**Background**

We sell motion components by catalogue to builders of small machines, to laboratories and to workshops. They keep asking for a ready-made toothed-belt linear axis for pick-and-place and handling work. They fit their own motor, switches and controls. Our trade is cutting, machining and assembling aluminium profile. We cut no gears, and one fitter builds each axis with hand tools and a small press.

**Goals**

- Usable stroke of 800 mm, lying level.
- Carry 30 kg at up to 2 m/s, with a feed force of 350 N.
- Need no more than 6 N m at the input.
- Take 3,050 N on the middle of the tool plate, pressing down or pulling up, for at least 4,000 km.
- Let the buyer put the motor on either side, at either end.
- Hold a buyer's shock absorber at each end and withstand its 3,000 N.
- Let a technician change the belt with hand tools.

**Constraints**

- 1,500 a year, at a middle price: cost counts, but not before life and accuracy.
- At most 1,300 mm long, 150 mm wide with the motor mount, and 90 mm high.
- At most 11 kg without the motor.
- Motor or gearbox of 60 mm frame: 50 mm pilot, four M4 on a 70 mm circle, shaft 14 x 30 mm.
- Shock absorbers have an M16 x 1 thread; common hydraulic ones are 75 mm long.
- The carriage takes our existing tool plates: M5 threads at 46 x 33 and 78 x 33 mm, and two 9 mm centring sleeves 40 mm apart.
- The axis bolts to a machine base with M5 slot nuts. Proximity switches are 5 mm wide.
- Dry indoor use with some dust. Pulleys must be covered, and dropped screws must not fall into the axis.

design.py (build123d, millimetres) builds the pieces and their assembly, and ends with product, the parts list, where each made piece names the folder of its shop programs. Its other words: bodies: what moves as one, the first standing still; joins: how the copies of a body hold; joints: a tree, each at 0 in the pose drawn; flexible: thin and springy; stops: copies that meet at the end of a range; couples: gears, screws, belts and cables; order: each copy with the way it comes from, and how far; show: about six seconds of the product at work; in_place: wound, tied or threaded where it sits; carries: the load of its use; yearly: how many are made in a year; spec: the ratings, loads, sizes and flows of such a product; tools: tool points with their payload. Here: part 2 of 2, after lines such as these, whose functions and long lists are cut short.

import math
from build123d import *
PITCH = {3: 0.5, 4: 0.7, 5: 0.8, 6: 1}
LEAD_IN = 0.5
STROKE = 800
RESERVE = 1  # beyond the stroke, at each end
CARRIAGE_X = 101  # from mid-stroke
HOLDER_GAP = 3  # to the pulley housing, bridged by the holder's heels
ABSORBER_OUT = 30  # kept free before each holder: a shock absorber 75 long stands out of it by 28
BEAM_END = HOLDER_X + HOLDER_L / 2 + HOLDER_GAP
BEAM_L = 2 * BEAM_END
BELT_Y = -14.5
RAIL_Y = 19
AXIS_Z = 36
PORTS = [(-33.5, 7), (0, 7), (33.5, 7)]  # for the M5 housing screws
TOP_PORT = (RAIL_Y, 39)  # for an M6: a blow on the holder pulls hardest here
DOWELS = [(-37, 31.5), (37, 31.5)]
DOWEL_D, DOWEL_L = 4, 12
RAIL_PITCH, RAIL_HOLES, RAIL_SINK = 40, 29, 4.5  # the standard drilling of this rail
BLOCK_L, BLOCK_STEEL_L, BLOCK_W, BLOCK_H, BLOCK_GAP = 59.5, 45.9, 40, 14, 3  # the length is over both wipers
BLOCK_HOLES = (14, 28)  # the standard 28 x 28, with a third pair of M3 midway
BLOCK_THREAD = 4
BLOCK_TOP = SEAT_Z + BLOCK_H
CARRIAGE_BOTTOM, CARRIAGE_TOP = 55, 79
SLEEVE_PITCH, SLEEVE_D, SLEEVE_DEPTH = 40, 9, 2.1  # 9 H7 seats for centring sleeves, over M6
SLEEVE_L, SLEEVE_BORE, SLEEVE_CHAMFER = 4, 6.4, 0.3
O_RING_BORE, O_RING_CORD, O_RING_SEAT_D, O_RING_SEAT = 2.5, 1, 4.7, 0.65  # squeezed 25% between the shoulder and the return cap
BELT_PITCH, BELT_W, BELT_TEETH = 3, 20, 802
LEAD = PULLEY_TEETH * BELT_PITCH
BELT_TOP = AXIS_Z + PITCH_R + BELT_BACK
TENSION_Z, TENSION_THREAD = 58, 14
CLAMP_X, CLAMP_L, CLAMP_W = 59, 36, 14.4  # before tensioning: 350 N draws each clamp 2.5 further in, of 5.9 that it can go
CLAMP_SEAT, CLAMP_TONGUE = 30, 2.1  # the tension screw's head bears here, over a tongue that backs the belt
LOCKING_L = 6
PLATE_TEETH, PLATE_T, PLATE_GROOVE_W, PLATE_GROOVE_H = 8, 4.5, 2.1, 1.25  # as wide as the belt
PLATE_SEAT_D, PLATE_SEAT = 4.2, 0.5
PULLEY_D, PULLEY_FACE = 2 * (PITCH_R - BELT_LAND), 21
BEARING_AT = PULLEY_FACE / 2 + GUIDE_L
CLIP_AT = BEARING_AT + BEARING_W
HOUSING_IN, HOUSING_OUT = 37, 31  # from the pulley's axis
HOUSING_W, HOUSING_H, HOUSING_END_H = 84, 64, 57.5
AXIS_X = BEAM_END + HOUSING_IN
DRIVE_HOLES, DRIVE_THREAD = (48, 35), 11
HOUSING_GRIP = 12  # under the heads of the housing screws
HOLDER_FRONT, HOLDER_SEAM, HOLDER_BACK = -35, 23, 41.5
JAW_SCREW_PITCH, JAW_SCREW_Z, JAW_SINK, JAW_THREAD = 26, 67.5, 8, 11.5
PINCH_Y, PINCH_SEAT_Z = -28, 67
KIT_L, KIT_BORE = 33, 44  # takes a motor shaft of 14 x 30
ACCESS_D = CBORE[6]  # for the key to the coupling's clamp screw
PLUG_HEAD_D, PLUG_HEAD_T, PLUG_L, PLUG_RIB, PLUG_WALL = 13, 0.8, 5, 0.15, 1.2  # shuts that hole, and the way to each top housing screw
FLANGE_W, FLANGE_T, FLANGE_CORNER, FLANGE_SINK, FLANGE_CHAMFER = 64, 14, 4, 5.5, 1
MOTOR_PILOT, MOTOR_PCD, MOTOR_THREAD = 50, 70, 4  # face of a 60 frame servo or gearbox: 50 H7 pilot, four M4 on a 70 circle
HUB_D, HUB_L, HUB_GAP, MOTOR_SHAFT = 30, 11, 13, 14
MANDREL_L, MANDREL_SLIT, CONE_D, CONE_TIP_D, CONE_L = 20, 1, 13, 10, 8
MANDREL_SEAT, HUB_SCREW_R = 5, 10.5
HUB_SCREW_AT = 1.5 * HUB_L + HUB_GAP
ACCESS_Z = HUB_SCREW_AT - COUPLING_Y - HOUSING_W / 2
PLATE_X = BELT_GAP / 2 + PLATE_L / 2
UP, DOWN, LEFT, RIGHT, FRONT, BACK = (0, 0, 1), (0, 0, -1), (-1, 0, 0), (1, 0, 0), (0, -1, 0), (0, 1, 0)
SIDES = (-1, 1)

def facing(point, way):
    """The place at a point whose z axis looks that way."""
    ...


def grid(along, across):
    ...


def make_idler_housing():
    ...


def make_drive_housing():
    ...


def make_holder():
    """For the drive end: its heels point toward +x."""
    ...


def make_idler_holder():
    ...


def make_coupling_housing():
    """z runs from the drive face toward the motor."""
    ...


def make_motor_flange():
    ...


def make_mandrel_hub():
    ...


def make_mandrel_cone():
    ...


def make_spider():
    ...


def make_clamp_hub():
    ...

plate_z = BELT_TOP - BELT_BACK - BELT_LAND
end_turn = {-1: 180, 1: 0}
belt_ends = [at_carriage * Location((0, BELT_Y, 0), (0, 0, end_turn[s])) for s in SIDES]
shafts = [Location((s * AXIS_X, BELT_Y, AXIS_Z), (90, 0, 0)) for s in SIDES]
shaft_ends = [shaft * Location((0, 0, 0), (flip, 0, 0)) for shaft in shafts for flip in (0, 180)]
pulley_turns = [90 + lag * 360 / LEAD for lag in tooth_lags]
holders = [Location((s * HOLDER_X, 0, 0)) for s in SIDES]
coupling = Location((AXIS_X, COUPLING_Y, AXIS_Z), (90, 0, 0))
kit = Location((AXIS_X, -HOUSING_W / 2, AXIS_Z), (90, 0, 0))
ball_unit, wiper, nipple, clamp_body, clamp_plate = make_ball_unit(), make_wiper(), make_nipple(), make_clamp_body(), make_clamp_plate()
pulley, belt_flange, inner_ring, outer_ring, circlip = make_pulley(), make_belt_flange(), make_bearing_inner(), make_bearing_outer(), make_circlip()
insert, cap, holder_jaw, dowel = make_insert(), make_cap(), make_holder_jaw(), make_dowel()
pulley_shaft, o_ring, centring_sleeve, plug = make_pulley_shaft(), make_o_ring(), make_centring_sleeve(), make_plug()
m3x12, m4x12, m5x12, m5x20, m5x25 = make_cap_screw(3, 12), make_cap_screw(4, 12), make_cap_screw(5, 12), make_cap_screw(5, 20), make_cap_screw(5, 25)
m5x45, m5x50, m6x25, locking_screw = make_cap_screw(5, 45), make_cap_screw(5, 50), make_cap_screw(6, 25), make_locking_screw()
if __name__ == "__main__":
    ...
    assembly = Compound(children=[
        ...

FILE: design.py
        *[end * Location((CLAMP_X, 0, BELT_TOP)) * clamp_body for end in belt_ends],  # Clamp body
        *[end * Location((PLATE_X, 0, plate_z)) * clamp_plate for end in belt_ends],  # Clamp plate
        *[end * facing((PLATE_X, 0, plate_z - PLATE_T + PLATE_SEAT - LOCKING_L), DOWN) * locking_screw for end in belt_ends],  # Locking screw
        *[end * facing((CLAMP_X + CLAMP_SEAT, 0, TENSION_Z), RIGHT) * m5x45 for end in belt_ends],  # Tension screw
        Location((-AXIS_X, 0, 0)) * make_idler_housing(),  # Idler housing-1
        Location((AXIS_X, 0, 0)) * make_drive_housing(),  # Drive housing-1
        *[facing((s * (BEAM_END - DOWEL_L / 2), y, z), (s, 0, 0)) * dowel for s in SIDES for y, z in DOWELS],  # Dowel
        *[facing((s * (BEAM_END + HOUSING_GRIP), y, z), (s, 0, 0)) * m5x25 for s in SIDES for y, z in PORTS],  # Housing screw
        *[facing((s * (BEAM_END + HOUSING_GRIP), *TOP_PORT), (s, 0, 0)) * m6x25 for s in SIDES],  # Top housing screw
        *[shaft * pulley_shaft for shaft in shafts],  # Pulley shaft
        *[shaft * Location((0, 0, 0), (0, 0, turn)) * pulley for shaft, turn in zip(shafts, pulley_turns)],  # Pulley
        *[end * Location((0, 0, PULLEY_FACE / 2)) * belt_flange for end in shaft_ends],  # Belt flange
        *[end * Location((0, 0, BEARING_AT)) * inner_ring for end in shaft_ends],  # Bearing inner ring
        *[end * Location((0, 0, BEARING_AT)) * outer_ring for end in shaft_ends],  # Bearing outer ring
        *[end * Location((0, 0, CLIP_AT)) * circlip for end in shaft_ends],  # Circlip
        *[Location((s * AXIS_X, BELT_Y, 0), (0, 0, end_turn[-s])) * insert for s in SIDES],  # Insert
        *[facing((s * AXIS_X, t * HOUSING_W / 2, AXIS_Z), (0, t, 0)) * cap for s, t in ((-1, -1), (-1, 1), (1, 1))],  # Cap
        holders[0] * make_idler_holder(),  # Idler holder-1
        holders[1] * make_holder(),  # Holder-1
        *[place * holder_jaw for place in holders],  # Holder jaw
        *[place * facing((s * JAW_SCREW_PITCH / 2, HOLDER_BACK - JAW_SINK, JAW_SCREW_Z), BACK) * m5x20 for place in holders for s in SIDES],  # Jaw screw
        *[place * Location((0, PINCH_Y, PINCH_SEAT_Z)) * m5x12 for place in holders],  # Pinch screw
        coupling * make_mandrel_hub(),  # Coupling mandrel hub-1
        coupling * Location((0, 0, -MANDREL_L)) * make_mandrel_cone(),  # Coupling cone-1
        coupling * Location((0, 0, MANDREL_SEAT)) * m5x25,  # Coupling mandrel screw-1
        coupling * Location((0, 0, HUB_L + HUB_GAP / 2)) * make_spider(),  # Coupling spider-1
        coupling * Location((0, 0, HUB_L + HUB_GAP)) * make_clamp_hub(),  # Coupling clamp hub-1
        coupling * facing((MANDREL_SEAT, HUB_SCREW_R, HUB_SCREW_AT), RIGHT) * m3x12,  # Coupling clamp screw-1
        kit * make_coupling_housing(),  # Coupling housing-1
        *[facing((s * (AXIS_X + HOUSING_OUT), *TOP_PORT), (s, 0, 0)) * plug for s in SIDES],  # Plug
        kit * facing((HOUSING_OUT, HUB_SCREW_R, ACCESS_Z), RIGHT) * plug,  # Plug-3
        kit * Location((0, 0, KIT_L)) * make_motor_flange(),  # Motor flange-1
        *[kit * Location((x, y, KIT_L + FLANGE_T - FLANGE_SINK)) * m5x50 for x, y in grid(*DRIVE_HOLES)],  # Flange screw
    ])


def copies(name, count, first=1):
    return [f"{name}-{first + k}" for k in range(count)]


def tapped(d, start, end):
    return {"male": False, "d": d, "pitch": PITCH[d], "from": list(start), "to": list(end)}


def anodised(folder, material="aluminium 6063-T6"):
    return {"folder": folder, "material": material, "finish": "anodised aluminium"}


def plated(standard):
    return {"bought": standard, "finish": "zinc steel"}


def bearing_steps(n, way, travel):
    return [{"put": [f"Belt flange-{n}"], "from": way, "travel": travel},
            {"put": [f"Bearing inner ring-{n}", f"Bearing outer ring-{n}"], "from": way, "travel": travel}]


def clamp_steps(k, way):
    """A clamp is locked on its end of the belt outside the beam, where its screw lies open; it then draws that end along the slot into the carriage."""
    return [{"group": f"clamp {k}", "steps": [
                {"put": [f"Clamp body-{k}"]},
                {"put": [f"Clamp plate-{k}"], "from": FRONT, "travel": 25},
                {"put": [f"Locking screw-{k}"], "from": DOWN, "travel": 8}]},
            {"put": [f"@clamp {k}"], "from": way, "travel": BEAM_END - way[0] * CARRIAGE_X}]


def end_steps(k, housing, way):
    """The housing goes over the slack loop of the belt, and the pulley with both its bearings through that loop from the side."""
    front, back = 2 * k - 1, 2 * k
    return [{"put": copies("Dowel", 2, first=front), "from": way, "travel": 10},
            {"put": [housing], "from": way, "travel": 60},
            {"put": [*copies("Housing screw", 3, first=3 * k - 2), f"Top housing screw-{k}"], "from": way, "travel": 85},
            {"group": f"pulley {k}", "steps": [
                {"put": [f"Pulley shaft-{k}"]}, *bearing_steps(front, FRONT, 15), {"put": [f"Pulley-{k}"], "from": BACK, "travel": 65},
                *bearing_steps(back, BACK, 50)]},
            {"put": [f"Circlip-{back}"], "from": BACK, "travel": 45},
            {"put": [f"@pulley {k}"], "from": FRONT, "travel": 85},
            {"put": [f"Circlip-{front}"], "from": FRONT, "travel": 15}]


GUIDE = f"profile rail and two carriages, wide miniature 12, long, caged balls, lip seals, rail {BEAM_L - 2 * LEAD_IN:g} with strip recess, 7.1 kN each"
COUPLING = "jaw coupling size 14 with expanding mandrel 16, clamp hub 14, 12.5 N m"
TRAVEL = [s * (STROKE / 2 + RESERVE + ABSORBER_OUT) - CARRIAGE_X for s in SIDES]  # to the bare holders
ENDS = ((1, LEFT), (2, RIGHT))
HOLDERS = ("Idler holder-1", "Holder-1")
FEED_FORCE, PRETENSION, GUIDE_LOAD = 350, 350, 3050  # N
STOP_LOAD = 3000  # N: an absorber stops 30 kg from 2 m/s in 20 mm
DRIVE_TORQUE = 5400  # N mm at the coupling, with 400 for friction

product = {
    "name": "Toothed-belt linear axis, size 80, 800 mm stroke",
    "yearly": 1500,
    "pieces": {
        "Beam": anodised("beam"),
        "Nut bar": {"folder": "nut_bar", "material": "steel C45", "finish": "zinc steel"},
        "Rail strip": {"folder": "rail_strip", "material": "stainless spring steel 301", "finish": "stainless steel"},
        "Carriage": anodised("carriage"),
        "Clamp body": {"folder": "clamp_body", "material": "stainless steel 304", "finish": "stainless steel"},
        "Clamp plate": {"folder": "clamp_plate", "material": "aluminium 6063-T6", "finish": "aluminium"},
        "Idler housing": anodised("idler_housing"),
        "Drive housing": anodised("drive_housing"),
        "Pulley": anodised("pulley", "aluminium 6061-T6"),
        "Pulley shaft": {"folder": "pulley_shaft", "material": "stainless steel 303", "finish": "stainless steel"},
        "Belt flange": {"folder": "belt_flange", "material": "stainless steel 303", "finish": "stainless steel"},
        "Insert": {"folder": "insert", "material": "acetal (POM)", "finish": "#0c6cd0 plastic"},
        "Cap": {"folder": "cap", "material": "PP", "finish": "#1e2028 plastic"},
        "Holder": anodised("holder"),
        "Idler holder": anodised("idler_holder"),
        "Holder jaw": anodised("holder_jaw"),
        "Coupling housing": anodised("coupling_housing"),
        "Motor flange": anodised("motor_flange", "aluminium 6061-T6"),
        "Rail": {"bought": GUIDE, "material": "bearing steel", "finish": "ground steel", "grams": 1720},
        "Ball unit": {"bought": GUIDE, "material": "bearing steel", "finish": "ground steel", "grams": 95, "threads": [
            tapped(3, (k * BLOCK_HOLES[0], t * BLOCK_HOLES[1] / 2, BLOCK_H), (k * BLOCK_HOLES[0], t * BLOCK_HOLES[1] / 2, BLOCK_H - BLOCK_THREAD))
            for k in (-1, 0, 1) for t in SIDES]},
        "Wiper": {"bought": GUIDE, "material": "rubber NBR", "finish": "black rubber", "grams": 1},
        "O-ring": {"bought": f"ORING {O_RING_BORE}x{O_RING_CORD}", "material": "rubber NBR"},
        "Centring sleeve": {"bought": "centring sleeve 9 h7, bore 6.4, 4 long", "material": "stainless steel", "finish": "stainless steel", "grams": 1},
        "Plug": {"bought": f"ribbed push-in plug for a {ACCESS_D} hole, head {PLUG_HEAD_D}", "material": "TPE", "finish": "black rubber", "grams": 0.3},
        "Belt": {"bought": f"timing belt round-tooth 3 mm, {BELT_W} wide, open, {BELT_TEETH * BELT_PITCH} long", "material": "rubber", "finish": "black rubber", "grams": 119},
        "Grease nipple": {"bought": "flush funnel grease nipple, drive-in 3", "material": "steel", "finish": "zinc steel", "grams": 0.2},
        "Bearing inner ring": {"bought": "BEARING 6804"},
        "Bearing outer ring": {"bought": "BEARING 6804"},  # with the balls and a seal on each side
        "Circlip": {"bought": "bore circlip 32 of constant section 2.4 x 1.15, groove 33.7 x 1.3", "material": "spring steel", "finish": "blackened spring steel", "grams": 2, "flexible": True},
        "Coupling mandrel hub": {"bought": COUPLING, "material": "steel", "finish": "blackened steel", "grams": 85},
        "Coupling cone": {"bought": COUPLING, "material": "steel", "finish": "blackened steel", "grams": 5, "threads": [tapped(5, (0, 0, CONE_L), (0, 0, 0))]},
        "Coupling mandrel screw": {"bought": "ISO4762 M5x25"},
        "Coupling spider": {"bought": COUPLING, "material": "TPU", "finish": "red plastic", "grams": 4},
        "Coupling clamp hub": {"bought": COUPLING, "material": "aluminium", "finish": "aluminium", "grams": 20,
                               "threads": [tapped(3, (-MANDREL_SLIT / 2, HUB_SCREW_R, HUB_L / 2), (-HUB_SCREW_R, HUB_SCREW_R, HUB_L / 2))]},
        "Coupling clamp screw": {"bought": "ISO4762 M3x12"},
        "Rail screw": plated("ISO4762 M4x12"),
        "Carriage screw": plated("ISO4762 M3x12"),
        "Locking screw": {"bought": "ISO4026 M4x6"},
        "Tension screw": plated("ISO4762 M5x45"),
        "Housing screw": plated("ISO4762 M5x25"),
        "Top housing screw": plated("ISO4762 M6x25"),
        "Jaw screw": plated("ISO4762 M5x20"),
        "Pinch screw": plated("ISO4762 M5x12"),
        "Flange screw": plated("ISO4762 M5x50"),
        "Dowel": {"bought": "ISO2338 4x12"},
    },
    "bodies": {
        "frame": ["Beam-1"],
        "carriage": ["Carriage-1", *copies("Carriage screw", 8), *copies("Wiper", 4), *[c for name in (
            "Ball unit", "Centring sleeve", "O-ring", "Grease nipple", "Clamp body", "Clamp plate", "Locking screw", "Tension screw") for c in copies(name, 2)]],
        "idler pulley": ["Pulley-1", "Pulley shaft-1", *copies("Belt flange", 2), *copies("Bearing inner ring", 2)],
        "drive pulley": ["Pulley-2", "Pulley shaft-2", *copies("Belt flange", 2, first=3), *copies("Bearing inner ring", 2, first=3),
                         *[f"Coupling {part}-1" for part in ("mandrel hub", "cone", "mandrel screw", "spider", "clamp hub", "clamp screw")]],
    },
    "joins": [
        ["Rail strip-1", "Rail-1", "glue"],
        *[[screw, "Carriage-1", "glue"] for screw in copies("Tension screw", 2)],  # thread locker: they bear only on the belt's pull, and keep its setting
        *[[nipple, "Carriage-1", "press"] for nipple in copies("Grease nipple", 2)],
        *[[dowel, "Beam-1", "press"] for dowel in copies("Dowel", 4)],
        *[[sleeve, "Carriage-1", "rests"] for sleeve in copies("Centring sleeve", 2)],
        *[[f"Pulley-{k}", f"Pulley shaft-{k}", "press"] for k in (1, 2)],
        *[[f"Bearing inner ring-{n}", f"Pulley shaft-{(n + 1) // 2}", "press"] for n in range(1, 5)],
        ["Plug-1", "Idler housing-1", "press"], ["Plug-2", "Drive housing-1", "press"], ["Plug-3", "Coupling housing-1", "press"],
        ["Insert-1", "Idler housing-1", "snap"], ["Insert-2", "Drive housing-1", "snap"],
        ["Cap-1", "Idler housing-1", "snap"], ["Cap-2", "Idler housing-1", "snap"], ["Cap-3", "Drive housing-1", "snap"],
        *[[holder, "Rail-1", "clamp"] for holder in HOLDERS],
        ["Coupling mandrel hub-1", "Pulley shaft-2", "clamp"],  # the screw draws the cone in and spreads the slit mandrel in the bore
    ],
    # a bare axis: motor, brake and switches are the user's, so it lists no drives; the pulleys make 9.6 turns between the carriage's stops
    "joints": [
        {"name": "carriage", "type": "slide", "on": "frame", "moves": "carriage", "at": [CARRIAGE_X, RAIL_Y, BLOCK_TOP], "axis": [1, 0, 0], "range": TRAVEL},
        {"name": "drive pulley", "type": "hinge", "on": "frame", "moves": "drive pulley", "at": [AXIS_X, BELT_Y, AXIS_Z], "axis": [0, 1, 0]},
        {"name": "idler pulley", "type": "hinge", "on": "frame", "moves": "idler pulley", "at": [-AXIS_X, BELT_Y, AXIS_Z], "axis": [0, 1, 0]},
    ],
    "stops": [{"joint": "carriage", "at": end, "between": ["Carriage-1", holder]} for end, holder in zip(TRAVEL, HOLDERS)],
    "couples": [
        {"follows": "carriage", "drive": "drive pulley", "ratio": LEAD / 360, "between": ["Clamp plate-2", "Pulley-2"], "belt": "Belt-1"},
        {"follows": "idler pulley", "drive": "carriage", "ratio": 360 / LEAD, "between": ["Pulley-1", "Clamp plate-1"], "belt": "Belt-1"},
    ],
    "tools": [{"on": "Carriage-1", "at": [CARRIAGE_X, RAIL_Y, CARRIAGE_TOP], "payload_kg": 30}],  # lying level, the feed force speeds it up at 11 m/s2
    "carries": [{"on": ["Carriage-1"], "newtons": GUIDE_LOAD}],
    # every screw goes in with medium thread locker; the locking screws get 0.7 N m, the jaw screws 5 N m, the top housing screws 9 N m
    "order": [
        {"put": ["Beam-1"]},
        {"put": ["Nut bar-1"], "from": RIGHT, "travel": BEAM_L},
        {"put": ["Rail-1"], "from": UP, "travel": 10},
        {"put": copies("Rail screw", RAIL_HOLES), "from": UP, "travel": 20},
        {"put": ["Rail strip-1"], "from": UP, "travel": 5},
        {"put": [*copies("Ball unit", 2), *copies("Wiper", 4)], "from": RIGHT, "travel": BEAM_END},
        {"group": "carriage", "steps": [
            {"put": ["Carriage-1"]},
            *[{"put": [f"Grease nipple-{k}"], "from": way, "travel": 10} for k, way in ENDS],
            {"put": copies("O-ring", 2), "from": BACK, "travel": 5}]},
        {"put": ["@carriage"], "path": [[0, -LEAD_IN, 0], [0, 0, 20]]},  # lowered beside the units, then pushed to them so that the O-rings aren't sheared
        {"put": copies("Carriage screw", 8), "from": UP, "travel": 20},
        {"put": copies("Centring sleeve", 2), "from": UP, "travel": 5},
        {"put": ["Belt-1"], "in_place": "threaded"},  # through the return chamber: both ends hang out of the beam, which has no housings yet
        *[step for k, way in ENDS for step in clamp_steps(k, way)],
        *[step for (k, way), housing in zip(ENDS, ("Idler housing-1", "Drive housing-1")) for step in end_steps(k, housing, way)],
        *[{"put": [f"Tension screw-{k}"], "from": way, "travel": 55} for k, way in ENDS],
        {"put": copies("Insert", 2), "from": UP, "travel": 15},
        {"put": ["Cap-1"], "from": FRONT, "travel": 10},
        {"put": copies("Cap", 2, first=2), "from": BACK, "travel": 10},
        *[{"put": [holder], "path": [[-s * HOLDER_GAP, 0, 0], [0, -70, 0]]} for s, holder in zip(SIDES, HOLDERS)],  # hooked on the rail, then pushed against the housing
        {"put": copies("Holder jaw", 2), "from": BACK, "travel": 25},
        {"put": copies("Jaw screw", 4), "from": BACK, "travel": 30},
        {"put": copies("Pinch screw", 2), "from": UP, "travel": 25},  # only snug until a shock absorber is screwed in
        {"group": "coupling", "steps": [
            {"put": [f"Coupling {part}-1" for part in ("mandrel hub", "cone", "spider", "clamp hub")]},
            {"put": ["Coupling mandrel screw-1"], "from": FRONT, "travel": 60},
            {"put": ["Coupling clamp screw-1"], "from": RIGHT, "travel": 25}]},
        {"put": ["@coupling"], "from": FRONT, "travel": 30},
        {"put": ["Coupling housing-1"], "from": FRONT, "travel": 40},
        {"put": ["Motor flange-1"], "from": FRONT, "travel": 10},
        {"put": copies("Flange screw", 4), "from": FRONT, "travel": 60},
        {"put": ["Plug-1"], "from": LEFT, "travel": 10},
        {"put": copies("Plug", 2, first=2), "from": RIGHT, "travel": 10},
    ],
    "show": [
        {"move": {"drive pulley": (TRAVEL[1] - RESERVE - ABSORBER_OUT) * 360 / LEAD}, "seconds": 1.2},
        {"move": {"drive pulley": (TRAVEL[0] + RESERVE + ABSORBER_OUT) * 360 / LEAD}, "seconds": 2.6},
        {"move": {"drive pulley": 0}, "seconds": 2},
    ],
    # mass: 9.6 kg for the bare axis and 0.8 kg for the holders and the motor kit, an estimate
    "spec": {"grams": 10400, "size": [2 * AXIS_X + HOUSING_OUT + PLUG_HEAD_T + FLANGE_W / 2, HOUSING_W + KIT_L + FLANGE_T, CARRIAGE_TOP - SLEEVE_DEPTH + SLEEVE_L],
             "mates": [["Motor flange-1", f"PCD {MOTOR_PCD}"]],
             "work": [{"drive": "drive pulley", "by": "motor", "out": "carriage", "travel": LEAD, "newtons": FEED_FORCE, "rated": DRIVE_TORQUE}],  # travel: in one turn
             "loads": [{"on": "Clamp body-2", "newtons": PRETENSION + FEED_FORCE, "way": RIGHT},
                       {"on": "Pulley-2", "newtons": 2 * PRETENSION + FEED_FORCE, "way": LEFT},
                       {"on": "Holder-1", "newtons": STOP_LOAD, "way": RIGHT}]},
}
